**Background**

A survey equipment dealer hires and sells aircraft to building contractors and quarries. It needs a quadcopter mapping drone of 650 mm, measured across the diagonal between rotor axes, which site staff can carry, fly and keep running. It takes the dealer's standard battery pack: 22.8 V, 5.7 Ah, 80 x 135 x 42 mm, 676 g.

**Goals**

- Map from a camera that looks straight down: 90 x 54 x 24 mm, 205 g, four M3 threads on 78 x 36 mm and two 3.1 mm locating holes, 50 mm apart, in its back. Owners may fit another of up to 350 g. After removal its heading returns within 0.5°.
- Tag each photograph with a satellite position good to 50 mm.
- Inspect with a second, steady camera: 270° to each side, from straight down to 20° up, while the aircraft rolls 30°. Its lens may carry a 10 g filter.
- Give 21 N of thrust per rotor at 22.8 V, and hover for 12 minutes per pack with the heaviest camera.
- Change pack and propellers without tools. No propeller may fit a motor of the wrong rotation.
- Be carried in one hand.

**Constraints**

- Under 4 kg at take-off, the limit of European class C2.
- No higher than 280 mm, for the dealer's transport cases.
- Landing at 0.5 m/s on level ground must leave 25 mm free under both cameras. A harder knock should cost a cheap, replaceable part and spare the arm.
- Dry weather, 0 to 40 °C, stone dust.
- 250 aircraft a year. Parts and assembly at most 3,500 euros without cameras, satellite receiver and battery, with tooling spread over three years.
- The maker has an assembly hall, a general machine shop, printers and an electronics bench. It buys from the usual trade suppliers of forgings, castings, pressings, mouldings, extrusions, composites, sheet work, rubber, springs, circuit boards and coatings.

The designer's answer:

**1. What the aircraft must bear**

I size at the 4 kg limit: 39 N, or 9.8 N per rotor in hover. Full thrust is 4 x 21 = 84 N, 2.1 times that weight. My mass estimate is 3,250 g, or 3,395 g with the 350 g camera.

**2. Two cameras, one pack and 280 mm of height**

- The inspection camera hangs under the nose, from the upper frame plate. Its gimbal is 125 mm tall. Hung under the belly, the aircraft would be 46 (ground clearance, foot travel and roll swing) + 125 + 127 (body) = 298 mm high. In the nose it is 238 mm.
- The mapping camera takes the belly, close to the frame. With the pack below the frame too, the camera would hang from the pack's bay and lose its stiff seat. So the pack lies on top and slides out to the rear. Its 676 g x 32 mm behind the centre offsets most of the gimbal's 250 g or so x 113 mm ahead.

**3. Lift from 330 mm propellers**

- Neighbouring rotors are 460 mm apart, so 330 mm propellers leave 130 mm between tips. A 380 mm propeller would be more efficient, but would sweep 20 mm over the nose corner, which lies 170 mm from the rotor axis.
- Full thrust needs an estimated 0.38 N m at 7,300 rpm; the 3510 motor gives 0.45 peak. Hover at 3.4 kg needs 0.38 x 8.3 / 21 = 0.15 N m, against 0.25 rated. No gearing is needed.
- Full thrust takes 0.38 x 764 rad/s = 290 W at the shaft. The controller's input limit is set to 16 A: at a likely 80% for motor and controller together, 22.8 V x 16 A x 0.8 = 292 W reach the shaft. At 14 A it would be 255 W, and thrust would end at 21 x (255 / 290)^(2/3) = 19 N.

**4. Propellers meant to refuse the wrong motor**

A plain centre nut needs a spanner. Here the hub is pushed down, turned 50° and let up; a 50 N spring seats it on three steel pins, and thrust presses the same way. The pins' steps are 105°, 120° and 135°, mirrored for the other rotation. Propellers are moulded in PA6-GF30, and the keyways drilled afterwards so that no weld line lies behind them.

**5. Arms and frame**

- Carbon tubes of 22 x 20 mm are held by two clamps each, between plates 32 mm apart. Thrust acts 189 mm outside the clamps: 21 x 189 / 331 mm³ = 12 MPa. At 70 GPa the tip rises 0.2 mm; a 16 x 14 tube would rise 0.5 mm.
- The plates are 1.9 mm 6061 sheet. Carbon plates would save about 100 g, but aluminium costs less and spreads the heat of controllers, radio and computer.
- A printed PA12 brace joins the rear arms and is the carrying handle.

**6. Landing, and what breaks first**

- Each foot slides 12 mm on a spring of 70,000 x 0.9⁴ / (8 x 5.7³ x 16) = 1.9 N/mm with 9.7 N preload. Four absorb 1.02 J. A 4 kg aircraft at 0.5 m/s brings 0.50 J, plus 0.47 J from its weight over the stroke. Rigid legs would pass the shock to the cameras.
- The 12 x 10 carbon leg fails at about 88 mm³ x 450 MPa = 40 N m. Its 7075 socket and M8 x 1 stud hold more, so in a sideways knock the leg should go first, and is then unscrewed.

**7. A mapping camera on a stiff seat**

Soft mounts would let the camera move against the satellite antenna. It is screwed flat to a 2.28 mm cradle, next to the frame spacers. I estimate its first resonance near 1,100 Hz, far above the blades' 243 Hz; this is to be tested. Two dowels 50 mm apart set its heading on the cradle, which only its screws place on the frame. Each exposure sends a pulse on its own lead to the receiver in the nose.

**8. Three equal gimbal joints**

- Pan, roll and tilt each have the same direct-drive motor of 0.03 N m rated, two 5 x 8 mm bearings and a hollow shaft for the wires. Gears would add play to the picture.
- Roll carries about 160 g; 5 mm out of balance asks 0.16 x 9.81 x 0.005 = 0.008 N m. Tilt, with 90 g at 5 mm and a 10 g filter at 26 mm, asks 0.007. Pan, with 215 g at 10 mm and the aircraft leaning 30°, asks 0.011.
- Four rubber dampers carry the gimbal, and nylon pins catch it if one tears. A threaded collar releases it by hand.

**9. Power and leads**

The board feeds four controllers at up to 16 A each, and makes 12 V for gimbal and lamps and 5 V for the flight controller. With 45 W for all the rest the battery gives up to 66 A, so its connector is an XT90; an XT60 ends at 60 A. The 5 V plug is of a different series, so it enters no outlet of a higher voltage. Motor, lamp and aerial leads run inside the arms. The compass sits in the rear right leg bracket, about 400 mm from the gimbal's magnets. Thirteen fine wires coil in the gimbal's head to follow the pan.

**10. Making 250 a year**

- Moulded: leg brackets and propellers, 1,000 each a year; also shell and cover in ASA, since thermoforming would not give their screw wells. Their main walls have draft.
- Powder-printed in PA12: brace, battery bay and belly panel. At one per aircraft, the cost aim does not justify three more moulds.
- Laser-cut: plates, cradle and gimbal plates, all flat.
- Turned or milled: clamps, mounts, motor seats, sockets, and the gimbal's head and ball.
- Investment cast in A356, then bored: the two gimbal arms, whose bent, grooved shapes would waste most of a billet.
- Bought: motors, controllers, tubes, bearings, cameras, radio, computer, receiver, connectors and screws.

**11. Assembly and service**

1. Screw clamps, radio and computer to the lower plate.
2. Build each arm with motor, leg and bracket; push it into its clamps, the rear ones through the brace.
3. Fit power board and controllers, and plug them in.
4. Build the upper plate with flight controller, gimbal mount, antenna and bay; solder the XT90 to the battery's leads once they are through the deck; close the frame and plug it in.
5. Fit the shell, then the mapping camera through the belly, with its leads plugged in while it hangs below; then panel and cover.
6. Wire and test the gimbal open, close it, and screw it on by its collar.
7. Slide in the pack and lock on the propellers.

A leg unscrews by the flats on its socket; the mapping camera comes out through the belly.

**12. Check against the brief**

- 650 mm diagonal: met.
- Height: met, 238 mm.
- Under 4 kg: met by estimate, 3.4 kg with the heaviest camera.
- 21 N per rotor: to be tested first. By estimate the controllers' 16 A just give it, with 292 W at the shaft against 290; if the test finds less than 80%, the limit must rise further, though the pack's contacts allow 17 A at most. On a pack sagged to 21 V it is about 20 N at most. At 350 KV, 7,300 rpm takes 20.9 V before losses; if motor and controller lose more than the 1.9 V left, the motor needs a higher KV. The test must also show that the pack and its 70 A contacts bear 4 x 16 + 45 / 22.8 = 66 A.
- 12 minutes: to be tested. 290 W at the shafts / 0.75 + 45 W = 432 W, or 19 A; 85% of the pack lasts 15 minutes. At 0 °C it gives less, so the test must cover that too, and packs may need warming. That is short for a large quarry and means spare packs.
- Camera up to 350 g: met only for one with the same body, fixings and lens position; any other needs a new belly panel, a new cradle or both.
- Heading within 0.5°: missed at worst. Play at dowels and cradle screws gives 0.44° by nominal sizes, but 0.56° with screws at their smallest, 2.38 mm. The cradle needs two dowels into the lower plate, which aren't in the model yet; then it is to be tested.
- Position to 50 mm: to be tested. The antenna sits 100 mm ahead of the lens and about 120 mm above it, so each position must be corrected for heading and tilt.
- Inspection view: met looking ahead, with 120° down, 50° up and 40° of roll; pan reaches 320° each way. To the side the tilt axis must make up the aircraft's 30° of roll, which is why it goes 30° beyond straight down and 30° beyond the 20° up. Missed at a fixed heading wherever the aircraft is in the way. To the rear, the belly hides what lies more than about 12° above level, and the mapping lens's surround hides what lies behind it from about 4°. To the side, the shell's edge, 56 mm above the ball's centre and 69 mm out from it, hides what lies above about 39°, where a 30° roll asks 50°. For such a subject the flight controller turns the nose toward it, where 50° up is free. With the heading held those views stay missed, which I must put to the dealer. Hanging the camera lower on longer legs is not enough: the 42 mm of height left would clear the belly to about 25°, and 45° off the stern a 30° roll asks 39°. Steadiness is to be tested.
- Landing and 25 mm clearance: met on four feet; 32 mm remain with feet pressed in and the gimbal at its roll stop. Landing on two feet first reaches the rubber buffers.
- Leg breaks before arm: to be tested sideways. Missed from straight below: the arm fails at 331 x 450 / 189 = 790 N, before the leg. The leg needs a cheap part that crushes earlier, to be worked out.
- Pack and propellers without tools: met, by latches and twist lock.
- No wrong propeller: not shown. At the closest fit its keyways stand 7.5° off the pins, which overlap the hub by only about 0.2 mm; a hard push may shave that off. Before release the keyways must be narrowed or the pins' steps made more uneven.
- One-hand carrying: met; 39 N x 192 mm / 8 / 78 mm³ = 12 MPa in the brace, or 24 if its ends gave freely, and it yields near 45.
- Dust and heat: to be tested. The cover's gills have filters, but the shell is open round the gimbal, and the gimbal has only narrow gaps. If dust gets in there, the opening needs a soft skirt. How hot controllers, radio and computer run at 40 °C is still to be worked out.
- Cost: not costed; it must be summed against the 3,500 euros, with tooling shared by 750 aircraft, before moulds are ordered. Sheet plates, printed single pieces and shared gimbal joints serve it.

Two margins are thin. The ball, looking down at full roll, passes the pan motor's cover by 1.9 mm. The propeller hub sees an estimated 32 MPa at full thrust, against an endurance of 35 to 40, and needs a fatigue test. A broken hub throws a blade, and a usual fatigue margin is missed: the hub must first be thickened, and where and by how much is still to be worked out.

The model that follows lacks the thicker hub, the leg's crushing part, the cradle's dowels into the lower plate and the change to the propeller lock. The hub stops every flight near people; all four stop the aircraft's release, and so does the dealer's answer on the hidden views.

design.py (build123d, millimetres) builds the pieces and their assembly, and ends with product, the parts list, where each made piece names the folder of its shop programs. Its other words: bodies: what moves as one, the first standing still; joins: how the copies of a body hold; joints: a tree, each at 0 in the pose drawn; stops: copies that meet at the end of a range; followers: pushed along until they touch; springs: their two ends; cables: drawn only; order: each copy with the way it comes from, and how far; show: about six seconds of the product at work; pushed: stays until it is moved on; yearly: how many are made in a year; spec: the ratings, loads, sizes and flows of such a product; drives: what moves each axis; tools: tool points with their payload; balances: it walks, flies, swims or balances. Part 1 of 4:

FILE: design.py
"""Survey quadcopter of 650 mm: carbon arms, faceted shell, ball camera on a three-axis gimbal, mapping camera.

The nose points to -y and the aircraft's left to +x. Arms 1 to 4: front left, front right, rear left, rear right.
In an arm's own frame x runs outward along the tube.
"""
import math
from collections import namedtuple
from functools import cache

from build123d import *


X, Y, Z = Vector(1, 0, 0), Vector(0, 1, 0), Vector(0, 0, 1)
UP, DOWN = (Align.CENTER, Align.CENTER, Align.MIN), (Align.CENTER, Align.CENTER, Align.MAX)
SIDES = (1, -1)

# A drilled hole: mouth, direction, drill and its depth, then its thread, countersink or drill point.
Bore = namedtuple("Bore", "at along d depth tap tap_depth sink point", defaults=(0, 0, 0, False))
PITCH = {2: 0.4, 2.5: 0.45, 3: 0.5}
CLEAR = {2: 2.2, 2.5: 2.7, 3: 3.2}
FINE_PITCH, PRESS = 0.75, 0.02  # a dowel's hole is reamed so much under
SINK_D = 4.5  # for ISO 10642 M2
LEAD_IN = 0.3


def tapped(at, along, thread, depth, through=False):
    return Bore(Vector(at), along, thread - PITCH[thread], depth if through else depth + 3 * PITCH[thread], thread, depth)


def around(radius, *angles):
    return [(radius * math.cos(math.radians(a)), radius * math.sin(math.radians(a))) for a in angles]


def corners(x, y):
    return [(i * x, j * y) for j in SIDES for i in SIDES]


# ---- Centre frame
MOTOR_R, ARM_Z = 325, 163
ARM_ANGLES = (-45, -135, 45, 135)
ROTOR_HANDS = (-1, 1, 1, -1)  # 1 turns anticlockwise from above
PLATE_T, PLATE_GAP = 1.9, 32
FLOOR_Z, CEILING_Z = ARM_Z - PLATE_GAP / 2, ARM_Z + PLATE_GAP / 2
UNDER_Z, DECK_Z = FLOOR_Z - PLATE_T, CEILING_Z + PLATE_T
TIP_R, TIP_W, TIP_CORNER = 136, 30, 2
WAIST_APEX, WAIST_R = 40, 105
ARM_SLOT_R, ARM_SLOT = 112, (20, 6)
HARNESS_SLOT_X, CABLE_SLOT, LINING = 61, (24, 8), 1  # grommeted slots for the belly's cables
LEAD_SLOT_Y, LEAD_SLOT, PLUG_WAY = -56, (24, 13), (22, 11)  # the battery's leads pass the bay's wall and the deck's grommet before their XT90 is soldered on
PLUG_WINDOW_R, PLUG_WINDOW = 68, (36, 20)  # fingers reach the phase plugs through the deck
DECK_WINDOW_Y, DECK_WINDOW = 40, (44, 26, 5)
SPACER_AT, SPACER_D = corners(52, 20), 5

TUBE_D, TUBE_BORE, TUBE_FROM, TUBE_TO = 22, 20, 87, 339.5  # bore and ends
TUBE_GROMMET = [(TUBE_D - 0.4, -0.6), (TUBE_D - 0.4, 0), (TUBE_BORE, 0), (TUBE_BORE, 4)]
CLAMP_RS = (94.5, 131.5)
CLAMP_X, CLAMP_BORE, CLAMP_SLIT, CLAMP_SCREW_Y = (-6.5, 4.5), 22.05, 1, 10
PINCH_X, PINCH_Z = -3.7, 13.3
CLAMP_HOLES = [
    *[tapped((0, j * CLAMP_SCREW_Y, k * PLATE_GAP / 2), -k * Z, 2.5, 4.8) for j in SIDES for k in SIDES],
    tapped((0, TIP_W / 2, 0), -Y, 2.5, 4.5, through=True),
    Bore(Vector(PINCH_X, TIP_W / 2, PINCH_Z), -Y, CLEAR[2.5], TIP_W / 2 - CLAMP_SLIT / 2),
    tapped((PINCH_X, -TIP_W / 2, PINCH_Z), Y, 2.5, TIP_W / 2 - CLAMP_SLIT / 2, through=True),
]

# ---- Arm end; x from the motor's axis, z from the tube's
MOUNT_X, MOUNT_W, MOUNT_Z, MOUNT_BORE = (-12.5, 14), 25, (-18, 13), 22.15  # the tube is bonded in with epoxy
MOUNT_SHOULDER, MOUNT_FLAT = (5.5, 10), 11  # height and radius of the shoulder; width of the top
CHANNEL_FROM, CHANNEL_W, CHANNEL_Z, CHANNEL_R = -11, 20, -13, 2
LEG_BOSS_D, LEG_THREAD, LEG_PITCH, STAY_ROOM = 15, 8, 1, 4.9  # the leg's seat and its thread M8 x 1; the boss is hollowed for the long screws' heads
STAY_X, LEAD_HOLE, LEAD_WAY = 8.5, 7, 10  # the two long screws; the phase leads' hole, and its slot toward the motor's rim
# The sleeves pin the tube and carry the screws' force. They are bedded in the same epoxy, flush with the mount's top
SLEEVE, SLEEVE_HOLE, SLEEVE_Z = (4, CLEAR[2.5], 24), 4.1, -11.2
LUG_SCREW = (11.7, -15.5)  # two screws pass the mount's walls and form their threads in the bracket's lugs
MOUNT_HOLES = [Bore(Vector(LUG_SCREW[0], j * MOUNT_W / 2, LUG_SCREW[1]), -j * Y, 2.4, (MOUNT_W - CHANNEL_W) / 2) for j in SIDES]
TUBE_HOLES = [
    *[Bore(Vector(r - TUBE_FROM, TUBE_D / 2, 0), -Y, CLEAR[2.5], 2) for r in CLAMP_RS],
    *[Bore(Vector(MOTOR_R - TUBE_FROM + i * STAY_X, 0, TUBE_D / 2), -Z, SLEEVE_HOLE, TUBE_D) for i in SIDES],
    Bore(Vector(MOTOR_R - TUBE_FROM, 0, TUBE_D / 2), -Z, LEAD_HOLE, 3),
]
SEAT_D, SEAT_FLATS, SEAT_T, SEAT_POCKET, PAD_T = 33, 27.6, 4, (6, 1.2), 1
MOTOR_SCREWS = around(12.5, 45, 135, 225, 315)  # the 25 mm cross of a 3510 motor
SEAT_BOSS = (5, 0.8)  # the motor is screwed down on these, and squeezes the pad by a fifth
SEAT_Z = ARM_Z + MOUNT_Z[1]
MOTOR_Z = SEAT_Z + SEAT_T + SEAT_BOSS[1]
GROMMET, MOTOR_WINDOW = (LEAD_HOLE, 5.5, 3.5), (8.5, 13)  # the leads leave the motor's base through a window between these radii
MOTOR_D, MOTOR_BASE_H, MOTOR_H, MOTOR_SHAFT = 42, 6, 22, 4
STATOR_D, STATOR_Z, STATOR_H, MOTOR_BEARING = 35, 8, 10, (9, 4)

# ---- Propeller and twist lock; z from the top of the motor's bell
ADAPTER_SCREWS, ADAPTER_POCKET, BELL_BOSS = around(7.8, 0, 180), (5, 1.5), (20, 3.5)
FLANGE_D, FLANGE_T, POST_D, POST_TOP = 23, 3.2, 9.95, 15
ADAPTER_OUT = [(FLANGE_D, 0), (FLANGE_D, FLANGE_T), (POST_D, FLANGE_T), (POST_D, POST_TOP - 0.8), (POST_D - 1.6, POST_TOP)]
ADAPTER_PILOT = Bore(Vector(0, 0, 0), Z, MOTOR_SHAFT, 3.5)
HUB_D, HUB_RIM, HUB_Z, HUB_FLOOR, HUB_BORE = 30, 21, (5.6, 14.4), 12.7, 10  # a flat ring between the blades, with a rim above and below; the bore is reamed
HUB_RECESS, RECESS_R = 17, 1
# The hub is pushed down, turned and let up: three pins then lie in notches with upright walls, which take torque both ways.
# Their steps are uneven and mirrored between the hands, so a propeller goes on no motor of the other hand
LOCK_PIN, LOCK_PIN_FROM, LOCK_ANGLES, LOCK_TURN, LOCK_DEPTH = (2.5, 6), 1, (100, 205, 325), 50, 1.8
NOTCH_W, NOTCH_REACH, LOCK_STOP, KEYWAY_D, KEYWAY_R = LOCK_PIN[0] + 0.1, 8, 1.5, 4, 6
# The keyways are round, and drilled after moulding so that no weld line lies behind them
KEYWAYS = [Bore(Vector(x, y, HUB_FLOOR), -Z, KEYWAY_D, HUB_FLOOR - HUB_Z[0]) for x, y in around(KEYWAY_R, *[angle - LOCK_TURN for angle in LOCK_ANGLES])]
HUB_SPRING, SPRING_ROOM = (16, 12, 5), 16.6  # as fitted; it presses with 50 N, and with 68 N while the hub is turned
SPRING_SEAT = FLANGE_T + HUB_SPRING[2]
LOCK_Z = HUB_FLOOR - LOCK_DEPTH + LOCK_PIN[0] / 2
# Aerofoil of the NACA four-digit series, with its camber at 40% of the chord; it lifts 21 N at 7,300 rpm and 0.38 N m
PROP_PITCH, CAMBER_AT, NACA = 114, 0.4, {0.5: 1.4845, 1: -0.63, 2: -1.758, 3: 1.4215, 4: -0.518}
BLADE_EDGE, BLADE_NOSE, BLADE_BEVEL = 1, 0.1, (0.5, 0.3)  # both edges keep the least wall that fills: the power that rounds the nose; length and land of the tail's bevel, in shares of it
# radius, chord seen from above, its middle ahead of the hub, height, thickness, greatest blade angle, camber in % of the chord, thickness of the edges
Row = namedtuple("Row", "radius chord ahead height thickness steepest camber edge", defaults=(BLADE_EDGE,))
# A blade pulls with 500 N. Its root flares into the hub on all sides, and has blunt edges
BLADE_ROOT = [Row(6, 24, 1, 10.4, 4.4, 0, 0, 3.2), Row(12, 20, 1, 10.4, 4.4, 0, 0, 3), Row(18, 16.5, 0.8, 10.4, 4.2, 5, 0.5, 2.5), Row(24, 18.5, 0.4, 10.3, 3.8, 13, 2, 2)]
BLADE = [*BLADE_ROOT, Row(31, 24, 0, 10.2, 3.4, 19, 3.8, 1.6), Row(42, 31, 0, 10.1, 3, 21, 5, 1.3), Row(60, 37, 0, 10.2, 2.5, 21, 5, 1.1), Row(85, 37, 0, 10.6, 2.1, 21, 5), Row(110, 33, 0, 11.1, 1.8, 21, 5),
         Row(135, 27, 0, 11.7, 1.6, 21, 5), Row(153, 20, -1, 12.2, 1.5, 21, 5), Row(161, 14, -2, 12.5, 1.5, 21, 5), Row(165, 8, -3, 12.7, 1.4, 21, 5)]

# ---- Leg bracket and lamp; x from the motor's axis, z from the tube's
DRAFT = 1
BRACKET_FACE, BRACKET_TOP, BRACKET_KNEE, BRACKET_END, BRACKET_WALL = 24, 16.5, -15, -101.5, 2
FORK_X, FORK_H, FORK_SLOT, STRUT_FOOT = -5, 5.5, 12.2, (5, 11.5)
BRACKET_HALF_W, BRACKET_ROUND = {"top": 8.5, "knee": 12, "end": 10.3}, 13
LUG_X, LUG_Y, LUG_Z = 9.2, (5.7, 9.95), (-18, -13.2)
LAMP_X, LAMP_SOCKET, LAMP_ROOM, LAMP_BOARD = 15, 22.3, 19, (21.6, 1)
LAMP_NOTCH, LAMP_KEY, AERIAL_WAY, CHEEK_POCKET = 3, 2, 5, [(5, -13.1), (9.9, -13.1), (9.9, -7.6), (5, -11.6)]
WINDOW_Z, WINDOW, WINDOW_PLUG = 1, (10, 20, 1.2), (8, 14, 1.8)
FORK_POCKET_X, FORK_POCKET_Y, FORK_POCKET_DEPTH, FORK_RIM, BRACKET_EDGE = (4, 9.6), (1, 6), 3, 1.3, 0.8  # two pockets follow the fork's curve
TINE_HOLE_Y, TINE_HOLE = 8.5, (1.6, 3)
BRACKET_HOLES = [Bore(Vector(LUG_SCREW[0], j * LUG_Y[1], LUG_SCREW[1]), -j * Y, 1.8, LUG_Y[1] - LUG_Y[0] + 0.3) for j in SIDES]
AERIAL, AERIAL_DROP = (0.6, 10, 45), 12
COMPASS, COMPASS_DROP, COMPASS_ARM = (4, 9, 14), 59, 4  # low in a rear bracket, far from the gimbal's magnets and the battery's leads

# ---- Leg; z from the floor
LEG_D, LEG_BORE, LEG_Z, FOOT_TRAVEL = 12, 10, (20, 142), 12  # bore, ends and travel
# The stud and its seat bear twice the moment of the tube in its sleeve, so that a hard knock costs a leg and spares the arm.
COLLAR_Z, STUD_L, STUD_NECK, SPANNER = ARM_Z + MOUNT_Z[0], 6.7, (6.5, 1.5), 17  # stud and flats
SOCKET_SLEEVE, SOCKET_COLLAR, SOCKET_BLEND = (14, 131), (19, COLLAR_Z - 3), 1.5  # diameter and lower end
LEG_SOCKET_LOWER = [SOCKET_SLEEVE, (SOCKET_SLEEVE[0], SOCKET_COLLAR[1] - SOCKET_BLEND), (SOCKET_SLEEVE[0] + 2 * SOCKET_BLEND, SOCKET_COLLAR[1], -SOCKET_BLEND), SOCKET_COLLAR]
LEG_STUD = [(STUD_NECK[0], 0), STUD_NECK, (LEG_THREAD, STUD_NECK[1]), (LEG_THREAD, STUD_L - LEG_PITCH / 2), (LEG_THREAD - LEG_PITCH, STUD_L)]
LEG_SOCKET_OUT = [*LEG_SOCKET_LOWER, (SOCKET_COLLAR[0], COLLAR_Z), *[(d, COLLAR_Z + z) for d, z in LEG_STUD]]
LEG_SOCKET_IN = [(12.7, SOCKET_SLEEVE[1]), (12.1, SOCKET_SLEEVE[1] + LEAD_IN), (12.1, LEG_Z[1]), (0, LEG_Z[1])]
GUIDE_Z, GUIDE_BORE, SPRING_Z = (18.5, 77), 7, (38, 74)
GUIDE_OUT = [(LEG_D, GUIDE_Z[0]), (LEG_D, LEG_Z[0]), (LEG_BORE - 0.2, LEG_Z[0]), (LEG_BORE - 0.2, GUIDE_Z[1] - 0.5), (LEG_BORE - 1.2, GUIDE_Z[1])]
GUIDE_MOUTH, GUIDE_VENT = [(GUIDE_BORE + 0.8, GUIDE_Z[0]), (GUIDE_BORE, GUIDE_Z[0] + 0.7)], Bore(Z * GUIDE_Z[1], -Z, 1, GUIDE_Z[1] - SPRING_Z[1])
DRAG_RING, DRAG_GROOVE, DRAG_Z = (5.2, 1), (5.25, 1.3), 34  # squeezed by an eighth, it drags with about 5 N and damps the landing
FOOT_D, FOOT_H, FOOT_BORE, FOOT_NECK = 19, 29, 12.5, (15, 24.5)
PLUNGER_HEAD, PLUNGER_D, BUFFER = (15, 2.5, 4.5), 6.9, (6.5, 2)
HEAD_BARB = [(FOOT_BORE, PLUNGER_HEAD[1]), (PLUNGER_HEAD[0], PLUNGER_HEAD[1] + 1.1), (PLUNGER_HEAD[0], PLUNGER_HEAD[2] - 0.4), (FOOT_BORE, PLUNGER_HEAD[2])]
PLUNGER_OUT = [*HEAD_BARB, (PLUNGER_D, PLUNGER_HEAD[2]), (PLUNGER_D, SPRING_Z[0] - 0.3), (PLUNGER_D - 0.6, SPRING_Z[0])]
LEG_PIN, LEG_PIN_Z, PLUNGER_SLOT = (2, 12), 26, 2.2  # the foot's neck rings the pin and keeps it in
SLOT_Z = (LEG_PIN_Z - FOOT_TRAVEL - 0.5, LEG_PIN_Z - (PLUNGER_SLOT - LEG_PIN[0]) / 2)
LEG_PIN_HOLE = Bore(Vector(0, LEG_D / 2, LEG_PIN_Z), -Y, LEG_PIN[0] - PRESS, LEG_D)
SPRING_D, SPRING_WIRE, SPRING_COILS, SPRING_FREE = 6.6, 0.9, 16, 41
FOOT_GROOVES, FOOT_GROOVE = [8.5 + 3.5 * k for k in range(4)], (1.4, 1.4)

# ---- Shell: corners of its facets on the left side
RIM_Z, SHELL_WALL, EDGE_R, NOSE_R = 190, 1.8, 3, 14
BELLY_F, BELLY_R = (61, -37, 113), (61, 37, 113)
SHOULDER_F, SHOULDER_R = (101, -55, 129), (101, 52, 129)
CHIN, NOSE, BROW = (65, -150, 146), (68, -179, 191.5), (110, -64, 191.5)
HIP, TAIL, STERN = (85, 85, 134), (54, 84, 125), (110, 95, 191.5)
ROOF_F, ROOF_S, ROOF_R = (42, -100, 238), (56, -52, 238), (56, 92, 238)
BELLY_Z = BELLY_F[2]
NOSE_WINDOW, NOSE_WINDOW_Z, NOSE_WINDOW_R = (82, -67.5), 162, 4  # width and rear edge; upper edge
FRONT_NOTCH = [(-32, 193), (-19.5, 139.5, 4), (26, 132, 4), (27.5, 193)]  # across the arm; its rear edge has draft
REAR_NOTCH, STERN_HALF_W = [(69.5, 193), (48.5, 138), (110, 138), (110, 193)], 52
WELL_D, WELL_BORE, WELL_FLOOR, WELL_HOLE, WELL_DRAFT = 8.6, 5.4, 1.5, 3.8, 0.8
LIMITER_D, LIMITER_FLANGE = WELL_HOLE + 0.08, (5.2, 0.5)  # a knurled steel sleeve in each well's floor carries the screw's force to the plate
WELL_SEAT = WELL_FLOOR + LIMITER_FLANGE[1]
SIDE_LIP, SIDE_LIP_Y = [(106.1, 188), (107.4, 188), (107.5, RIM_Z), (108.8, RIM_Z), (105.9, 193.6)], (-45, 55)  # (x, z)
NOSE_LIP, NOSE_LIP_W = [(-172.9, 188), (-174.3, 188), (-174.4, RIM_Z), (-177, RIM_Z), (-172.7, 194)], 80  # (y, z)
GILLS, GILL, GILL_ANGLE = [(76.5, -103 + 11.7 * k) for k in range(4)], (24, 5), 42
GILL_FILTER, FILTER_SKEW = (26, 6, 2), 1.5  # open-cell foam, squeezed into each gill
PANEL_BOSS, INSERT_HOLE = (7, 4.5), 3
PANEL, PANEL_T, PANEL_SCREWS = (118, 70, 3), 1.8, corners(53.5, 30)
PANEL_HOLE, PANEL_SINK = 2.6, 5  # ISO 273 coarse for M2, as panel and shell shrink differently; the wide countersink keeps an off-centre head below the face
PANEL_HEAD_Z = BELLY_Z - PANEL_T + (PANEL_SINK - SINK_D) / 2
BELLY_OPENINGS = [(112.5, 50.5, 0), (98, 62, 2.5)]  # width, length and middle of two that cross: camera and cradle come out here
LENS_X, SURROUND_D, SURROUND_H, SURROUND_MOUTH = 27, (45, 41), 21.5, 30

# ---- Brace
RING_R, RING_D, RING_L, RING_BORE, RING_SLIT = 191, 35, 20, 22.2, 2
RING_SCREW_X, RING_SCREW_Z, RING_SEAT = 6.5, 14, 3.6
BAR_Y, BAR_Z, CRANK_W, BRACE_EDGE, BRACE_BLEND = (164.5, 170.5), (154, 167), 11, 1.5, 3

# ---- Battery and bay
BATTERY, BATTERY_Y = (80, 135, 42), -35
BAY_WALL, BAY_FLOOR, BAY_PLAY, BAY_Y, BAY_LUG = 2, 3, 0.3, (-44, 78), (9, 2.5)
BATTERY_Z = DECK_Z + BAY_FLOOR
LATCH_Y, LATCH_H, LATCH_BARB, LATCH_ARM = (64, 69), 16, 1.1, (2.2, 22)
FINGER_ROOM = (58, 217)  # half width and top of the door at the latches
CONTACTS, CONTACT_SCREW_X, CONTACT_Z = (36, 7, 12), 14, 203
BLADES_X, CONTACT_BLADE, BLADE_FUNNEL = (-7, -2.5, 2.5, 7), (1, 8, 6), (3, 1.5)  # two for power and two for signals
RAIL_X, RAIL, RAIL_PLAY = 33, (4, 2), 0.2  # it centres the pack on the blades, and bars one that is upside down

# ---- Electronics: size, place and screws of each unit
POWER_BOARD, POWER_BOARD_CORNER, POWER_BOARD_T, STANDOFF_H = 70, 16, 1.6, 7
POWER_SCREWS, POWER_Z = corners(30, 10), FLOOR_Z + STANDOFF_H
Plug = namedtuple("Plug", "width height socket plug stroke")  # the section, the lengths of the two halves, and how far they overlap
XT90, XT30, MR30, SHROUD = Plug(21, 10.5, 24, 10, 9), Plug(10, 5, 10, 10, 6), Plug(11.5, 5.2, 6, 10, 5), 0.7
XT90_Y, XT30_R = -33, 33  # where the halves meet
XT90_PINS, XT30_PINS = (10.9, 3.5), (5, 1.9)  # pitch and hole of the XT90 and XT30 board sockets
INLET_Y, OUTLET_R = XT90_Y + XT90.socket - 2.5, XT30_R - XT30.socket + 2
# Sockets on the power board; the lamp's wire holes
LAMP_PLUGS, RADIO_PLUG, COMPUTER_PLUG, GIMBAL_PLUG, PILOT_PLUG = [(i * 13.5, j * 32) for j in (-1, 1) for i in SIDES], (30, 0), (-30, 0), (22, 0), (0, 30)
PILOT_PITCH = 2.5  # JST XH: the flight controller's 5 V plug enters none of the PH sockets, which carry 12 and 22.8 V
LAMP_PADS = [(i * 5.5, 2) for i in SIDES]
ESC, ESC_R, ESC_SCREW_Y = (22, 34, 13), 74, 11  # across the arm, which leaves room to draw its XT30
PHASE_PLUG_X = MR30.socket - ESC[0] / 2
PILOT, PILOT_SCREWS = (56, 38, 11), [(22, 0), (-22, 0)]
RADIO, RADIO_Y, COMPUTER, COMPUTER_Y, UNIT_SCREW_X = (66, 26, 14), 53, (64, 26, 12), -48, 18
MAPPER, MAPPER_X, MAPPER_LENS = (90, 54, 24), 2, 36
# The camera's back is screwed flat on the cradle, close to the four frame spacers: it rings far above the rotors' 120 Hz and the blades' 245
CRADLE, CRADLE_T, CRADLE_WINDOW, CRADLE_NOTCH = (111, 49), 2.28, (70, 26, 4), (11, 26, 4)  # the leads pass a notch as the cradle goes through the belly
MAPPER_Z, MAPPER_END = UNDER_Z - CRADLE_T, MAPPER_X - MAPPER[0] / 2
MAPPER_SCREWS, MAPPER_THREAD_L, MAPPER_HEAD_ROOM = [(MAPPER_X + x, y) for x, y in corners(39, 18)], 6.5, 6.5  # M3; the heads lie in holes of the lower plate
DOWEL, DOWELS = (3, 8), [(MAPPER_X + i * 25, 18.5) for i in SIDES]  # they keep the camera's aim when it is taken off
DOWEL_HOLES = [Bore(Vector(x, y, 0), -Z, DOWEL[0] - PRESS, CRADLE_T) for x, y in DOWELS]
# The ports face the free bay on the right. USB Type-C: the plug's shell and grip, the port and its tongue. A two-way PicoBlade for the shutter pulse
USB_SHELL, USB_DEPTH, USB_GRIP, USB_GRIP_L, USB_ELBOW, USB_PORT, USB_TONGUE = (8.25, 2.4), 6.65, (12, 6.4), 18, (9, 5), (8.34, 2.56), (6.69, 0.7)
PULSE_PLUG, PULSE_PLUG_L, PULSE_DEPTH = (4.25, 3.2), 4, 3
MAPPER_USB, MAPPER_PULSE, COMPUTER_USB = (6, -12), (6, -4.9), (-4, 6)  # y and z on each unit's end
RECEIVER, RECEIVER_Y, RECEIVER_SCREW_Y = (26, 46, 10), -102, 12
MAST_AT, MAST_H = [(19, -122), (-19, -122), (0, -71)], 20
GROUND_PLANE, ANTENNA, ANTENNA_Y, ANTENNA_SCREW_X = (74, 0.91), (46, 14), -100, 17
COAX_AT, COAX_HOLE = (0, -14), 5

# ---- Gimbal
PAN_Y, GIMBAL_Z, TILT_Y, BALL_X, BALL_BACKSET = -113, 82, -130.5, 10, 4  # looking down at full roll, the ball clears the pan motor's cover by 1.9
MOUNT_PLATE_T, DAMPER_GAP, DAMPER_D, DAMPER_HOLE = 1.9, 11, 12, 6
DAMPER_BORE, DAMPER_LIP, DROP_PIN, DROP_WASHER, DROP_SLACK = 3, 1.5, (2, 3), (9, 1), 1.5  # shank and barb of the pins that catch a torn damper
DROP_Z = -MOUNT_PLATE_T - DAMPER_LIP - DROP_SLACK - DROP_WASHER[1]
DAMPERS = [(13.5, -139), (-13.5, -139), (24, -84), (-24, -84)]
TONGUE = [(22, -149, 7), (33, -92, 20), (33, -43, 4), (14, -43, 2), (14, -64, 3)]  # left half of the upper gimbal plate
TONGUE_SCREWS = [(i * 26, y) for y in (-49, -62) for i in SIDES]
TONGUE_Z = CEILING_Z - MOUNT_PLATE_T
HANGER_Z = TONGUE_Z - DAMPER_GAP - MOUNT_PLATE_T
HANGER_D, HANGER_EYE, HANGER_ARM, CONTACT_BLOCK = 40, 13, 9, (12, 6.5)
BLOCK_NECK, BLOCK_FLAT, NECK_PLAY, INDEX_D = 9.8, 3.6, 0.1, 2  # a flat in the hanger clocks the contact block; marks on hanger and head show the key's place
SOCKET_SCREWS, KEY_PIN, KEY_AT = around(10, 90, 210, 330), (2, 20), (0, -12)  # the pin enters 2 before the collar's thread takes

# One joint serves pan, roll and tilt; z runs from the mouth of the cup toward its cover.
CUP_D, CUP_BORE, CUP_L, COVER_T, COVER_PLAY, ROLL_SKIRT = 32, 28.5, 17, 1.5, 0.15, 5  # the play lets the cover clamp the board
WEB_Z, BOSS_Z, STATOR_SEAT, STATOR_STOP = (5, 7), (-1.8, 7), 9.95, (12, 3.9)
BEARING, BEARING_FLANGE, BEARING_INNER = (5, 8, 2.5), (9.2, 0.6), (6.2, 0.4)  # MF85 with a wide inner ring
BEARING_SEAT, JOURNAL, LINER_BORE, LINER_FROM = 8.02, 4.98, 3, -8.4  # both rings slide on and are bonded; a sleeve lines the shaft
PRELOAD_WASHER = (7, 5.1, 0.5)  # as fitted; it loads the pair with 6 N while the inner rings' bond sets
AXIS_BOARD, AXIS_BOARD_Z, POST_X, POST_BOSS = (27.8, 4, 1), 11.5, 11.3, 5
COVER_Z, COVER_TAIL, COVER_POST, PHASE_AT, PHASE_HOLE = CUP_L - COVER_T, 21, 4.6, (7.8, 6), 3
BELL_D, BELL_Z, BELL_FLOOR, MAGNET_Z, MAGNET_D = 25.5, (-5.5, 3.6), -3.3, -2.4, (23.85, 20.4)
BELL_SCREWS, PILOT_D, SHAFT_SEAT = around(7, 0, 180), 8, 6
# Stops: a tooth on the bell's rim runs in a way in the cup's floor. In the pan cup it pushes a ball along a track, for nearly two turns
PAN_RANGE, ROLL_RANGE, TILT_RANGE, BELL_TURNS = (-330, 330), (-42, 42), (-125, 55), (0, 90, 0)
BELL_RIM, TOOTH_R, TOOTH_D, TOOTH_Z, TOOTH_AT, STOP_FLOOR, STATOR_ROOM = (27.6, 2.4), 12.1, 4.1, 4.7, 270, 4, 21.2
STOP_BALL, TRACK_R, TRACK_W, BALL_TRAVEL = 2, 12.8, 2.1, 163.5
BELL_OUT = [(BELL_D, BELL_Z[0]), (BELL_D, BELL_RIM[1]), BELL_RIM, (BELL_RIM[0], TOOTH_Z)]
BELL_IN = [(23.9, TOOTH_Z), (23.9, MAGNET_Z), (21.5, MAGNET_Z), (21.5, BELL_FLOOR), (SHAFT_SEAT, BELL_FLOOR), (SHAFT_SEAT, BELL_Z[0])]
BELL_HOLES = [Bore(Vector(x, y, BELL_FLOOR), -Z, CLEAR[2], BELL_FLOOR - BELL_Z[0], sink=SINK_D) for x, y in BELL_SCREWS]
SHAFT_Z, SHAFT_BORE, CLIP_Z, CLIP_GROOVE = (-8.3, 10.9), 3.3, 8.5, (4.8, 0.7)  # groove for DIN 471
SHOULDER_Z = BOSS_Z[0] - BEARING_FLANGE[1] - BEARING_INNER[1]
SHAFT_PILOT, SHAFT_PRESS = PILOT_D - 0.02, SHAFT_SEAT + 0.03
SHAFT_OUT = [(SHAFT_PILOT - 2 * LEAD_IN, SHAFT_Z[0]), (SHAFT_PILOT, SHAFT_Z[0] + LEAD_IN), (SHAFT_PILOT, BELL_Z[0]), (SHAFT_PRESS, BELL_Z[0]), (SHAFT_PRESS, SHOULDER_Z - 0.5), (SHAFT_PRESS - 0.2, SHOULDER_Z),
             (JOURNAL, SHOULDER_Z), (JOURNAL, SHAFT_Z[1] - LEAD_IN), (JOURNAL - 2 * LEAD_IN, SHAFT_Z[1])]
AXIS_PLUG_Y, PHASE_PADS = -10.5, [(PHASE_AT[0], PHASE_AT[1] + k * 2.1) for k in (-1, 0, 1)]
GIMBAL_STATOR, GIMBAL_IRON, ANGLE_MAGNET = (20, 6), (1, 1.8, 0.5), (8, 1.4)  # the iron's back, tooth and tooth tip
PAN_Z, ROLL_Y, TILT_X = 139, -79, -21  # mouths of the three cups
ARM_W, ARM_T, ARM_EDGE, ARM_BLEND, GROOVE, GROOVE_DEPTH, STRIP_T = 14, 6.5, 1.2, 3.5, 3.7, 8.7, 0.61
SLOT_W, SLOT_Z_FLOOR = 3.4, 12  # from the board's room into the arm's groove
# Centre lines of the arms: (y, z) of the pan arm, (x, y) of the roll arm.
ARM_OFFSET = CUP_L - ARM_T / 2
PAN_PATH = [(PAN_Y + 10, PAN_Z - ARM_OFFSET), (PAN_Y + 28, PAN_Z - ARM_OFFSET, 7), (ROLL_Y + ARM_OFFSET, GIMBAL_Z + 26, 7), (ROLL_Y + ARM_OFFSET, GIMBAL_Z + 10)]
HUB_FACE_Y, ROLL_HUB_D, ROLL_HUB_T = ROLL_Y + BELL_Z[0], 26, 7.5
ROLL_LINE_Y = HUB_FACE_Y - ROLL_HUB_T + ARM_T / 2
ROLL_PATH = [(TILT_X - ARM_OFFSET, TILT_Y + 10), (TILT_X - ARM_OFFSET, -102, 7), (-21, ROLL_LINE_Y, 7), (-10, ROLL_LINE_Y)]
PAN_GROOVE_ENDS, ROLL_GROOVE_ENDS = (7.5, 7.5), (7.5, 3.2)
HUB_SLOT, HUB_CAP, HUB_GROMMET = (14.2, 5), (22, 8), (PILOT_D, 5.5, 4.5)  # length and depth of the cable's slot; the cap's disc and tail

# Head, twist collar and socket; z from the mouth of the pan cup, upward.
HEAD_D, HEAD_TOP, HEAD_WEB, HEAD_BORE = 34, 20, (-BELL_Z[0], 8.5), 30
HEAD_OUT = [(HEAD_D, 0.5), (HEAD_D, 13.5), (32.8, 13.5), (32.8, 15), (HEAD_D, 15), (HEAD_D, HEAD_TOP - 0.6), (HEAD_D - 1.2, HEAD_TOP)]
HEAD_UPPER = [(HEAD_BORE, HEAD_TOP), (HEAD_BORE, HEAD_WEB[1]), (PILOT_D, HEAD_WEB[1]), (PILOT_D, HEAD_WEB[0])]
HEAD_LOWER = [(30, 0.5), (30, HEAD_WEB[0]), (PILOT_D, HEAD_WEB[0])]
# The controller is centred by the bore, clocked by the key pin and screwed down on two feet; its sockets and the harness's slack lie under it
CONTROLLER_D, CONTROLLER_Z, CONTROLLER_FOOT, CONTROLLER_SCREWS = HEAD_BORE - 0.1, (13.5, 18), 4.5, around(11.5, 0, 180)
HEAD_HOLES = [tapped((x, y, HEAD_WEB[1]), -Z, 2, HEAD_WEB[1] - HEAD_WEB[0], through=True) for x, y in BELL_SCREWS + CONTROLLER_SCREWS]
KEY_HOLE = Bore(Vector(*KEY_AT, HEAD_WEB[1]), -Z, KEY_PIN[0] - PRESS, HEAD_WEB[1] - HEAD_WEB[0])
INDEX_MARK = Bore(Vector(0, -HEAD_D / 2, 10.5), Y, INDEX_D, 0.3, point=True)
SOCKET_TOP, SOCKET_LEDGE = HANGER_Z - PAN_Z, HEAD_TOP + 2.5
SOCKET_OUT = [(HEAD_BORE - 0.7, HEAD_TOP - 1.5), (HEAD_BORE - 0.1, HEAD_TOP - 1.2), (HEAD_BORE - 0.1, HEAD_TOP), (32.8, HEAD_TOP), (32.8, SOCKET_LEDGE - 0.4), (32, SOCKET_LEDGE), (28, SOCKET_LEDGE), (28, SOCKET_TOP)]
SOCKET_HOLES = [*[tapped((x, y, SOCKET_TOP), -Z, 2.5, SOCKET_TOP - HEAD_TOP + 1.5, through=True) for x, y in SOCKET_SCREWS], Bore(Vector(*KEY_AT, HEAD_TOP - 1.5), Z, 2.1, SOCKET_TOP - HEAD_TOP + 1.5, sink=4)]
COLLAR_D, COLLAR_FROM, COLLAR_TO = 38, 14.5, SOCKET_TOP - 0.4  # knurled
COLLAR_OUT = [(COLLAR_D - 1, COLLAR_FROM), (COLLAR_D, COLLAR_FROM + 0.5), (COLLAR_D, COLLAR_TO - 0.5), (COLLAR_D - 1, COLLAR_TO)]
COLLAR_IN = [(HEAD_D, COLLAR_FROM), (HEAD_D, SOCKET_LEDGE - 2), (34.55, SOCKET_LEDGE - 2), (34.55, SOCKET_LEDGE), (28.3, SOCKET_LEDGE), (28.3, COLLAR_TO)]
COLLAR_RING, COLLAR_RING_Z = (32.5, 1), SOCKET_LEDGE - 1.1  # greased and squeezed by an eighth, it keeps the collar from shaking loose

# Camera ball; z from its centre along the lens.
BALL_R, BARREL_D, BARREL_END, SEAM_Z, BALL_THREAD = 28.5, 34, 30, -11, 48
BALL_FLAT = BALL_X - TILT_X + BELL_Z[0]
BARREL_BLEND = 3
SEAM_D, BARREL_Z = 2 * math.sqrt(BALL_R**2 - SEAM_Z**2), math.sqrt((BALL_R + BARREL_BLEND) ** 2 - (BARREL_D / 2 + BARREL_BLEND) ** 2)
BLEND_FROM = [size * BALL_R / (BALL_R + BARREL_BLEND) for size in (BARREL_D + 2 * BARREL_BLEND, BARREL_Z)]
LENS_D, LENS_WALL = 21, (20, 27.5)
BALL_REAR_OUT = [(SEAM_D, SEAM_Z), (2 * BALL_R, 0, BALL_R)]
BALL_FRONT_OUT = [(2 * BALL_R, 0), (*BLEND_FROM, BALL_R), (BARREL_D, BARREL_Z, -BARREL_BLEND), (BARREL_D, BARREL_END - 0.5), (BARREL_D - 1, BARREL_END)]
BALL_FRONT_IN = [(31, BARREL_END), (31, LENS_WALL[1]), (LENS_D, LENS_WALL[1]), (LENS_D, LENS_WALL[0])]
BALL_REAR_IN = [(BALL_THREAD, SEAM_Z), (BALL_THREAD, -6.5), (48.3, -6.5), (48.3, -5), (47, -5), (47, 13), (33, LENS_WALL[0]), (LENS_D, LENS_WALL[0])]
BACK_DOME = [(0, -BALL_R), (SEAM_D, SEAM_Z, BALL_R)]
BACK_SPIGOT = [(SEAM_D, SEAM_Z), (46.8, SEAM_Z), (46.8, SEAM_Z + 1.3), (BALL_THREAD, SEAM_Z + 1.3), (BALL_THREAD, -7), (47, -6.5)]
BACK_IN = [(43, -6.5), (43, -16.3), (20, -25, -27), (0, -25)]
MODULE, MODULE_SCREWS = (26, 20, 13), around(13, 90, 270)
BALL_HOLES = [tapped((x, y, LENS_WALL[0]), Z, 2, 4.3) for x, y in MODULE_SCREWS]
BALL_SLOT, BALL_SLOT_AT = (5.5, 2.5), (22, -37)  # microphone slot: radius and angle about the lens
PIN_WAYS = [Vector(i * 19, -i * 15, -15).normalized() for i in SIDES]  # for a pin spanner
BACK_HOLES = [Bore(way * BALL_R, -way, 2, 2, point=True) for way in PIN_WAYS]


# ---------------------------------------------------------------- sketches and features that many pieces share
def outline(points, plane=Plane.XY):
    """A closed outline; a third number rounds that corner."""
    if sum(a[0] * b[1] - a[1] * b[0] for a, b in zip(points, points[1:] + points[:1])) < 0:
        points = points[::-1]
    with BuildSketch(plane) as sketch:
        Polygon(*[p[:2] for p in points], align=None)
        for u, v, radius in (p for p in points if len(p) > 2):
            fillet(sketch.vertices().sort_by_distance((u, v, 0))[0], radius)
    return sketch.sketch


def both_sides(half):
    return half + [(-p[0], *p[1:]) for p in half[::-1]]


def half_section(points):
    """The section of a round piece from (diameter, z); a third number reaches that point by an arc of that radius."""
    with BuildSketch(Plane.XZ) as sketch:
        with BuildLine():
            for a, b in zip(points, points[1:] + points[:1]):
                ends = (a[0] / 2, a[1]), (b[0] / 2, b[1])
                if len(b) > 2:
                    RadiusArc(*ends, -b[2])
                elif ends[0] != ends[1]:
                    Line(*ends)
        make_face()
    return sketch.sketch


def closed(profile, bore=0):
    """An outside profile, closed over the axis or a plain bore."""
    return [*profile, (bore, profile[-1][1]), (bore, profile[0][1])]


def beside(path, by):
    """A centre line with rounded bends, moved so far to its left."""
    points = [Vector(*p[:2]) for p in path]
    ways = [(b - a).normalized() for a, b in zip(points, points[1:])]
    line = []
    for p, given, a, b in zip(points, path, ways[:1] + ways, ways + ways[-1:]):
        q = p + Z.cross(a + b) * (by / (1 + a.dot(b)))
        line.append((q.X, q.Y, *[r - by * math.copysign(1, a.cross(b).Z) for r in given[2:]]))
    return line


def band(path, width, plane=Plane.XY):
    """A strip of even width along a centre line."""
    return outline(beside(path, width / 2) + beside(path, -width / 2)[::-1], plane)


def drill(holes):
    """Cuts drilled, tapped and countersunk holes in the piece that is being built."""
    for hole in holes:
        with Locations(Plane(hole.at, z_dir=hole.along)):
            Cylinder(hole.d / 2, hole.depth, align=UP, mode=Mode.SUBTRACT)
            if hole.tap:
                Cylinder(hole.tap / 2, hole.tap_depth, align=UP, mode=Mode.SUBTRACT)
            if hole.sink:
                Cone(hole.sink / 2, 0, hole.sink / 2, align=UP, mode=Mode.SUBTRACT)
            if hole.point or hole.depth > hole.tap_depth > 0:
                with Locations((0, 0, hole.depth)):
                    Cone(hole.d / 2, 0, 0.3 * hole.d, align=UP, mode=Mode.SUBTRACT)


def on_arms(points, angles=ARM_ANGLES):
    """Points of an arm's own frame, on each arm."""
    return [tuple(Vector(p).rotate(Axis.Z, a))[:2] for a in angles for p in points]


def across_arm(arm, radius):
    way = X.rotate(Axis.Z, ARM_ANGLES[arm])
    return Plane(way * radius, x_dir=Z.cross(way), z_dir=way)


CLAMP_SCREWS = on_arms([(r, j * CLAMP_SCREW_Y) for r in CLAMP_RS for j in SIDES])
COVER_SCREWS, SHELL_SCREWS = ([p for p in CLAMP_SCREWS if abs(p[k]) < CLAMP_RS[0] * math.sqrt(0.5)] for k in (0, 1))  # they go into the inner clamps
ESC_SCREWS = on_arms([(ESC_R, j * ESC_SCREW_Y) for j in SIDES])
UNIT_SCREWS = [(i * UNIT_SCREW_X, y) for y in (RADIO_Y, COMPUTER_Y) for i in SIDES]
CONTACT_SCREWS = [(i * CONTACT_SCREW_X, 0) for i in SIDES]
RECEIVER_SCREWS = [(0, RECEIVER_Y + j * RECEIVER_SCREW_Y) for j in SIDES]


# ---------------------------------------------------------------- centre frame and arms
def plate_outline():
    star = []
    for angle in sorted(ARM_ANGLES):
        star += [(*p, TIP_CORNER) for p in on_arms([(TIP_R, -TIP_W / 2), (TIP_R, TIP_W / 2)], [angle])]
        star += [(*around(WAIST_APEX, angle + 45)[0], WAIST_R)]
    with BuildSketch() as sketch:
        add(outline(star))
        with PolarLocations(ARM_SLOT_R, 4, start_angle=45):
            SlotOverall(*ARM_SLOT, mode=Mode.SUBTRACT)
        with Locations(CLAMP_SCREWS + SPACER_AT):
            Circle(CLEAR[2.5] / 2, mode=Mode.SUBTRACT)
    return sketch.sketch


def make_lower_plate():
    with BuildPart() as plate:
        with BuildSketch():
            add(plate_outline())
            with Locations(ESC_SCREWS + POWER_SCREWS + UNIT_SCREWS):
                Circle(CLEAR[2.5] / 2, mode=Mode.SUBTRACT)
            with Locations(MAPPER_SCREWS):
                Circle(MAPPER_HEAD_ROOM / 2, mode=Mode.SUBTRACT)
            with Locations([(i * HARNESS_SLOT_X, 0) for i in SIDES]):
                SlotOverall(*CABLE_SLOT, rotation=90, mode=Mode.SUBTRACT)
        extrude(amount=PLATE_T)
    return plate.part


def make_upper_plate():
    with BuildPart() as plate:
        with BuildSketch():
            add(plate_outline())
            with Locations(PILOT_SCREWS + TONGUE_SCREWS):
                Circle(CLEAR[2.5] / 2, mode=Mode.SUBTRACT)
            with Locations((0, LEAD_SLOT_Y)):
                SlotOverall(*LEAD_SLOT, mode=Mode.SUBTRACT)
            with PolarLocations(PLUG_WINDOW_R, 4, start_angle=45):
                SlotOverall(*PLUG_WINDOW, mode=Mode.SUBTRACT)
            with Locations((0, DECK_WINDOW_Y)):
                RectangleRounded(*DECK_WINDOW, mode=Mode.SUBTRACT)
        extrude(amount=PLATE_T)
    return plate.part


def make_root_clamp():
    with BuildPart() as clamp:
        with BuildSketch(Plane.YZ.offset(CLAMP_X[0])):
            RectangleRounded(TIP_W, PLATE_GAP, 0.5)
            Circle(CLAMP_BORE / 2, mode=Mode.SUBTRACT)
        extrude(amount=CLAMP_X[1] - CLAMP_X[0])
        chamfer([e for e in clamp.edges() if e.is_closed], LEAD_IN)
        Box(TIP_W, CLAMP_SLIT, PLATE_GAP, align=UP, mode=Mode.SUBTRACT)
        drill(CLAMP_HOLES)
    return clamp.part


def make_arm_tube():
    with BuildPart() as tube:
        with BuildSketch(Plane.YZ):
            Circle(TUBE_D / 2)
            Circle(TUBE_BORE / 2, mode=Mode.SUBTRACT)
        extrude(amount=TUBE_TO - TUBE_FROM)
        drill(TUBE_HOLES)
    return tube.part


def make_tube_grommet():
    with BuildPart() as bush:
        revolve(half_section(closed(TUBE_GROMMET, TUBE_BORE - 2 * LINING)))
    return bush.part


def make_slot_grommet(slot):
    with BuildPart() as grommet:
        for z, height, lip in ((-LINING, LINING, 2 * LINING), (0, PLATE_T, 0), (PLATE_T, LINING, 2 * LINING)):
            with BuildSketch(Plane.XY.offset(z)):
                SlotOverall(*[size + lip for size in slot])
                SlotOverall(*[size - 2 * LINING for size in slot], mode=Mode.SUBTRACT)
            extrude(amount=height)
    return grommet.part

def make_motor_mount():
    with BuildPart() as mount:
        half = [(MOUNT_W / 2, MOUNT_Z[0], 0.5), (MOUNT_W / 2, *MOUNT_SHOULDER), (MOUNT_FLAT / 2, MOUNT_Z[1])]
        with BuildSketch(Plane.YZ.offset(MOUNT_X[0])):
            add(outline(both_sides(half)))
            Circle(MOUNT_BORE / 2, mode=Mode.SUBTRACT)
        extrude(amount=MOUNT_X[1] - MOUNT_X[0])
        chamfer(mount.faces().sort_by(Axis.X)[0].inner_wires()[0].edges(), LEAD_IN)
        channel = [(CHANNEL_FROM, j * CHANNEL_W / 2, CHANNEL_R) for j in SIDES] + [(MOUNT_X[1] + 5, -j * CHANNEL_W / 2) for j in SIDES]
        extrude(outline(channel, Plane.XY.offset(MOUNT_Z[0])), CHANNEL_Z - MOUNT_Z[0], mode=Mode.SUBTRACT)
        with Locations((0, 0, CHANNEL_Z)):
            Cylinder(LEG_BOSS_D / 2, CHANNEL_Z - MOUNT_Z[0], align=DOWN)
        Cylinder(LEG_THREAD / 2, -MOUNT_Z[0], align=DOWN, mode=Mode.SUBTRACT)
        Cylinder(LEAD_HOLE / 2, MOUNT_Z[1], align=UP, mode=Mode.SUBTRACT)
        with Locations([(i * STAY_X, 0) for i in SIDES]):
            Hole(CLEAR[2.5] / 2)
            with Locations((0, 0, CHANNEL_Z)):
                Cylinder(STAY_ROOM / 2, CHANNEL_Z - MOUNT_Z[0], align=DOWN, mode=Mode.SUBTRACT)
            with Locations((0, 0, SLEEVE_Z)):
                Cylinder(SLEEVE_HOLE / 2, MOUNT_Z[1] - SLEEVE_Z, align=UP, mode=Mode.SUBTRACT)
        drill(MOUNT_HOLES)
    return mount.part


def lead_slot(start, end):
    with BuildSketch() as slot:
        SlotCenterPoint((0, (start + end) / 2), (0, end), LEAD_HOLE)
    return slot.sketch


def make_motor_seat():
    with BuildPart() as seat:
        Cylinder(SEAT_D / 2, SEAT_T, align=UP)
        Box(SEAT_FLATS, SEAT_D + 1, SEAT_T, align=UP, mode=Mode.INTERSECT)
        with Locations([(x, y, SEAT_T) for x, y in MOTOR_SCREWS]):
            Cylinder(SEAT_BOSS[0] / 2, SEAT_BOSS[1], align=UP)
        extrude(lead_slot(0, LEAD_WAY), SEAT_T, mode=Mode.SUBTRACT)
        with Locations([Plane((x, y, 0), z_dir=-Z) for x, y in MOTOR_SCREWS]):
            CounterBoreHole(CLEAR[3] / 2, SEAT_POCKET[0] / 2, SEAT_POCKET[1])
        drill([tapped((i * STAY_X, 0, 0), Z, 2.5, SEAT_T, through=True) for i in SIDES])
    return seat.part


def make_motor_pad():
    with BuildPart() as pad:
        with BuildSketch():
            Circle(SEAT_D / 2)
            add(lead_slot(0, LEAD_WAY), mode=Mode.SUBTRACT)
            with Locations(MOTOR_SCREWS):
                Circle(SEAT_BOSS[0] / 2 + 0.2, mode=Mode.SUBTRACT)
        extrude(amount=PAD_T)
    return pad.part


# ---------------------------------------------------------------- lift motor, twist lock and propellers
def star_of_teeth(outer, bore, height, count, back, tooth, tip):
    """A laminated stator with a coil on each tooth, from z = 0."""
    yoke = bore / 2 + back
    with BuildPart() as stator:
        with BuildSketch():
            Circle(outer / 2)
            Circle(outer / 2 - tip, mode=Mode.SUBTRACT)
            with PolarLocations(outer / 2, count, start_angle=180 / count):
                Rectangle(4 * tip, 1.6 * tip, mode=Mode.SUBTRACT)
            with PolarLocations((yoke + outer / 2) / 2 - tip / 2, count):
                Rectangle(outer / 2 - yoke, tooth)
            Circle(yoke)
            Circle(bore / 2, mode=Mode.SUBTRACT)
        extrude(amount=height)
        with Locations((0, 0, height / 2)), PolarLocations((yoke + outer / 2) / 2 - tip / 4, count):
            Box(outer / 2 - yoke - 2.5 * tip, tooth + 1.6 * tip, height + 2.6 * tip)
    return stator.part


def make_motor_base():
    with BuildPart() as base:
        bearing_d, bearing_h = MOTOR_BEARING
        revolve(half_section([(MOTOR_D - 1.5, 0), (MOTOR_D, 2), (MOTOR_D, MOTOR_BASE_H), (MOTOR_D - 3, MOTOR_BASE_H), (MOTOR_D - 3, 4.8), (15, 4.8), (15, STATOR_Z), (13, STATOR_Z),
                              (13, STATOR_Z + STATOR_H), (bearing_d, STATOR_Z + STATOR_H), (bearing_d, STATOR_Z + STATOR_H - bearing_h), (8, STATOR_Z + STATOR_H - bearing_h), (8, 3 + bearing_h), (bearing_d, 3 + bearing_h), (bearing_d, 0)]))
        extrude(lead_slot(*MOTOR_WINDOW), 4.8, mode=Mode.SUBTRACT)
        with Locations(MOTOR_SCREWS):
            Hole(1.5)
    return base.part


def make_motor_windings():
    with BuildPart() as windings:
        add(star_of_teeth(STATOR_D, 13, STATOR_H, 12, STATOR_D / 20, STATOR_D / 16, STATOR_D / 32))
    return windings.part


def make_motor_bearing():
    with BuildPart() as bearing:
        Cylinder(MOTOR_BEARING[0] / 2, MOTOR_BEARING[1], align=UP)
        Hole(MOTOR_SHAFT / 2 + 0.02)
    return bearing.part


def make_motor_bell():
    with BuildPart() as bell:
        rim, lid = MOTOR_BASE_H + 0.5, MOTOR_H - 2
        revolve(half_section([(MOTOR_D, rim), (MOTOR_D, MOTOR_H - 1), (MOTOR_D - 2, MOTOR_H), (MOTOR_SHAFT, MOTOR_H), (MOTOR_SHAFT, MOTOR_H + 3), (0, MOTOR_H + 3), (0, 2), (5.5, 2), (5.5, 3),
                              (MOTOR_SHAFT, 3), (MOTOR_SHAFT, STATOR_Z + STATOR_H), (5.5, STATOR_Z + STATOR_H), (5.5, lid), (MOTOR_D - 3, lid), (MOTOR_D - 3, rim)]))
        with Locations((0, 0, MOTOR_H)):
            Cylinder(BELL_BOSS[0] / 2, BELL_BOSS[1], align=DOWN)
        drill([Bore(Vector(x, y, MOTOR_H), -Z, 2.5, BELL_BOSS[1]) for x, y in ADAPTER_SCREWS])
        with Locations((0, 0, STATOR_Z)), PolarLocations(STATOR_D / 2 + 1.25, 14):
            Box(1.9, 6, STATOR_H, align=UP)  # magnets
        with BuildSketch(Plane.XY.offset(lid)):
            with PolarLocations(15, 6):
                SlotOverall(10, 5, rotation=90)  # vents
        extrude(amount=2, mode=Mode.SUBTRACT)
    return bell.part


def lock_ways(hand):
    return [X.rotate(Axis.Z, 90 + hand * (angle - 90)) for angle in LOCK_ANGLES]


def lock_pin_holes(hand):
    return [Bore(way * POST_D / 2 + Z * LOCK_Z, -way, LOCK_PIN[0] - PRESS, POST_D / 2 - LOCK_PIN_FROM + 0.7, point=True) for way in lock_ways(hand)]


def make_propeller_adapter():
    with BuildPart() as adapter:
        revolve(half_section(closed(ADAPTER_OUT)))
        drill([ADAPTER_PILOT, *lock_pin_holes(1)])
        with Locations([(x, y, FLANGE_T) for x, y in ADAPTER_SCREWS]):
            CounterBoreHole(CLEAR[2.5] / 2, ADAPTER_POCKET[0] / 2, ADAPTER_POCKET[1])
    return adapter.part


def make_propeller_adapter_cw():
    with BuildPart() as adapter:
        add(make_propeller_adapter())
        mirror(about=Plane.YZ, mode=Mode.REPLACE)
    return adapter.part


def blade_point(row, share, side=0):
    """A point of a blade's section by its share of the chord, on the back (side 1), the face (-1) or the camber line: (x, z)."""
    radius, chord, ahead, height, thickness, steepest, camber, edge = row
    slope = min(PROP_PITCH / (2 * math.pi * radius), math.tan(math.radians(steepest)))
    arch = camber / 100 * (1 - ((share - CAMBER_AT) / (CAMBER_AT if share < CAMBER_AT else 1 - CAMBER_AT)) ** 2)
    half = side and (thickness - edge) * sum(factor * share**power for power, factor in NACA.items()) + edge / 2 * share**BLADE_NOSE
    return (share - 0.5) * chord - ahead, height + chord * ((0.5 - share) * slope + arch) + side * half


def blade_section(row):
    """The aerofoil at one radius; the blade lies along +y and its round leading edge faces -x."""
    steps = [k / 7 for k in range(-7, 8)]
    points = [Vector(blade_point(row, u * u, math.copysign(1, u))) for u in steps]
    bevel, land = (share * row.edge for share in BLADE_BEVEL)
    tail = Vector(blade_point(row, 1 + bevel / row.chord))
    with BuildSketch(Plane.XZ.offset(-row.radius)) as sketch:
        with BuildLine():
            add(Edge.make_spline(points, parameters=steps))
            Polyline(points[-1], *[tail + Y * k * land / 2 for k in SIDES], points[0])
        make_face()
    return sketch.sketch


@cache
def blade():
    with BuildPart() as one:
        loft([blade_section(row) for row in BLADE])
    return one.part


def hub_hollow(bore=HUB_BORE, taper=0):
    """Bore, recess and notches of an anticlockwise hub. Behind each notch stands a rib that ends the turn."""
    with BuildPart() as notch:
        with BuildSketch():
            SlotCenterPoint((NOTCH_REACH / 2, 0), (NOTCH_REACH - NOTCH_W / 2, 0), NOTCH_W)
        extrude(amount=LOCK_DEPTH)
        fillet(notch.edges().group_by(Axis.Z)[0], LOCK_PIN[0] / 2)
    with BuildPart() as hollow:
        with BuildSketch(Plane.XY.offset(HUB_FLOOR)) as recess:
            Circle(HUB_RECESS / 2)
            with Locations([Rot(0, 0, angle) * Pos(0, (NOTCH_W + LOCK_STOP) / 2) for angle in LOCK_ANGLES]):
                Rectangle(HUB_D, LOCK_STOP, align=(Align.MIN, Align.CENTER), mode=Mode.SUBTRACT)
            Circle(HUB_BORE / 2 + 0.2)
            fillet([v for v in recess.vertices() if Vector(v).length > HUB_RECESS / 2 - 0.01 and abs(v.Y) > 0.01], RECESS_R)
        extrude(amount=HUB_Z[1] - HUB_FLOOR, taper=-DRAFT)
        with BuildSketch(Plane.XY.offset(HUB_Z[0])):
            Circle(bore / 2)
        extrude(amount=HUB_FLOOR - HUB_Z[0], taper=-taper)
        with Locations([Pos(0, 0, HUB_FLOOR - LOCK_DEPTH) * Rot(0, 0, angle) for angle in LOCK_ANGLES]):
            add(notch.part)
    return hollow.part


@cache
def propeller_blank():
    with BuildPart() as blank:
        parting, lean = BLADE[0].height, 2 * math.tan(math.radians(DRAFT))
        across = lambda d, *heights: [(d - lean * abs(z - parting), z) for z in heights]
        revolve(half_section(closed([*across(HUB_RIM, HUB_Z[0], SPRING_SEAT), *across(HUB_D, SPRING_SEAT, parting, HUB_FLOOR), *across(HUB_RIM, HUB_FLOOR, HUB_Z[1])])))
        fillet([e for e in blank.edges().filter_by(GeomType.CIRCLE) if SPRING_SEAT - 0.01 < e.arc_center.Z < HUB_FLOOR + 0.01 and e.radius < HUB_RIM / 2], RECESS_R)
        with PolarLocations(0, 2):
            add(blade())
        with Locations((0, 0, SPRING_SEAT)):
            Cone(SPRING_ROOM / 2 + 0.05, SPRING_ROOM / 2, SPRING_SEAT - HUB_Z[0], align=DOWN, mode=Mode.SUBTRACT)
    return blank.part


@cache
def make_propeller_ccw():
    with BuildPart() as propeller:
        add(propeller_blank())
        add(hub_hollow(), mode=Mode.SUBTRACT)
        drill(KEYWAYS)
    return propeller.part


def make_propeller_cw():
    with BuildPart() as propeller:
        add(make_propeller_ccw())
        mirror(about=Plane.YZ, mode=Mode.REPLACE)
    return propeller.part


# ---------------------------------------------------------------- leg bracket, lamp and sprung leg
def bracket_back():
    """The bracket's inner edge seen from the side, from the top down: (x, z)."""
    fork_top = BRACKET_END + FORK_H
    return [(MOUNT_X[1], BRACKET_TOP + 2), (MOUNT_X[1], -21), (STRUT_FOOT[0], fork_top + 0.6), (FORK_X, fork_top), (FORK_X, BRACKET_END - 2)]


def bracket_front(inset=0):
    """The outer face, from the bottom up: (x, z)."""
    slope = (BRACKET_FACE - STRUT_FOOT[1]) / (BRACKET_KNEE - BRACKET_END)
    return [(STRUT_FOOT[1] - 2 * slope - inset, BRACKET_END - 2), (BRACKET_FACE - inset, BRACKET_KNEE), (BRACKET_FACE - inset, BRACKET_TOP + 2)]


def drafted(points, start, end, nominal, way=1):
    """An outline (y, z) drawn along x; it has its size at nominal, and narrows toward +x (way 1) or -x."""
    with BuildPart() as prism:
        with BuildSketch(Plane.YZ.offset(start if way > 0 else end)):
            add(outline(points))
            offset(amount=abs(nominal - (start if way > 0 else end)) * math.tan(math.radians(DRAFT)), kind=Kind.INTERSECTION)
        extrude(amount=way * (end - start), taper=DRAFT)
    return prism.part
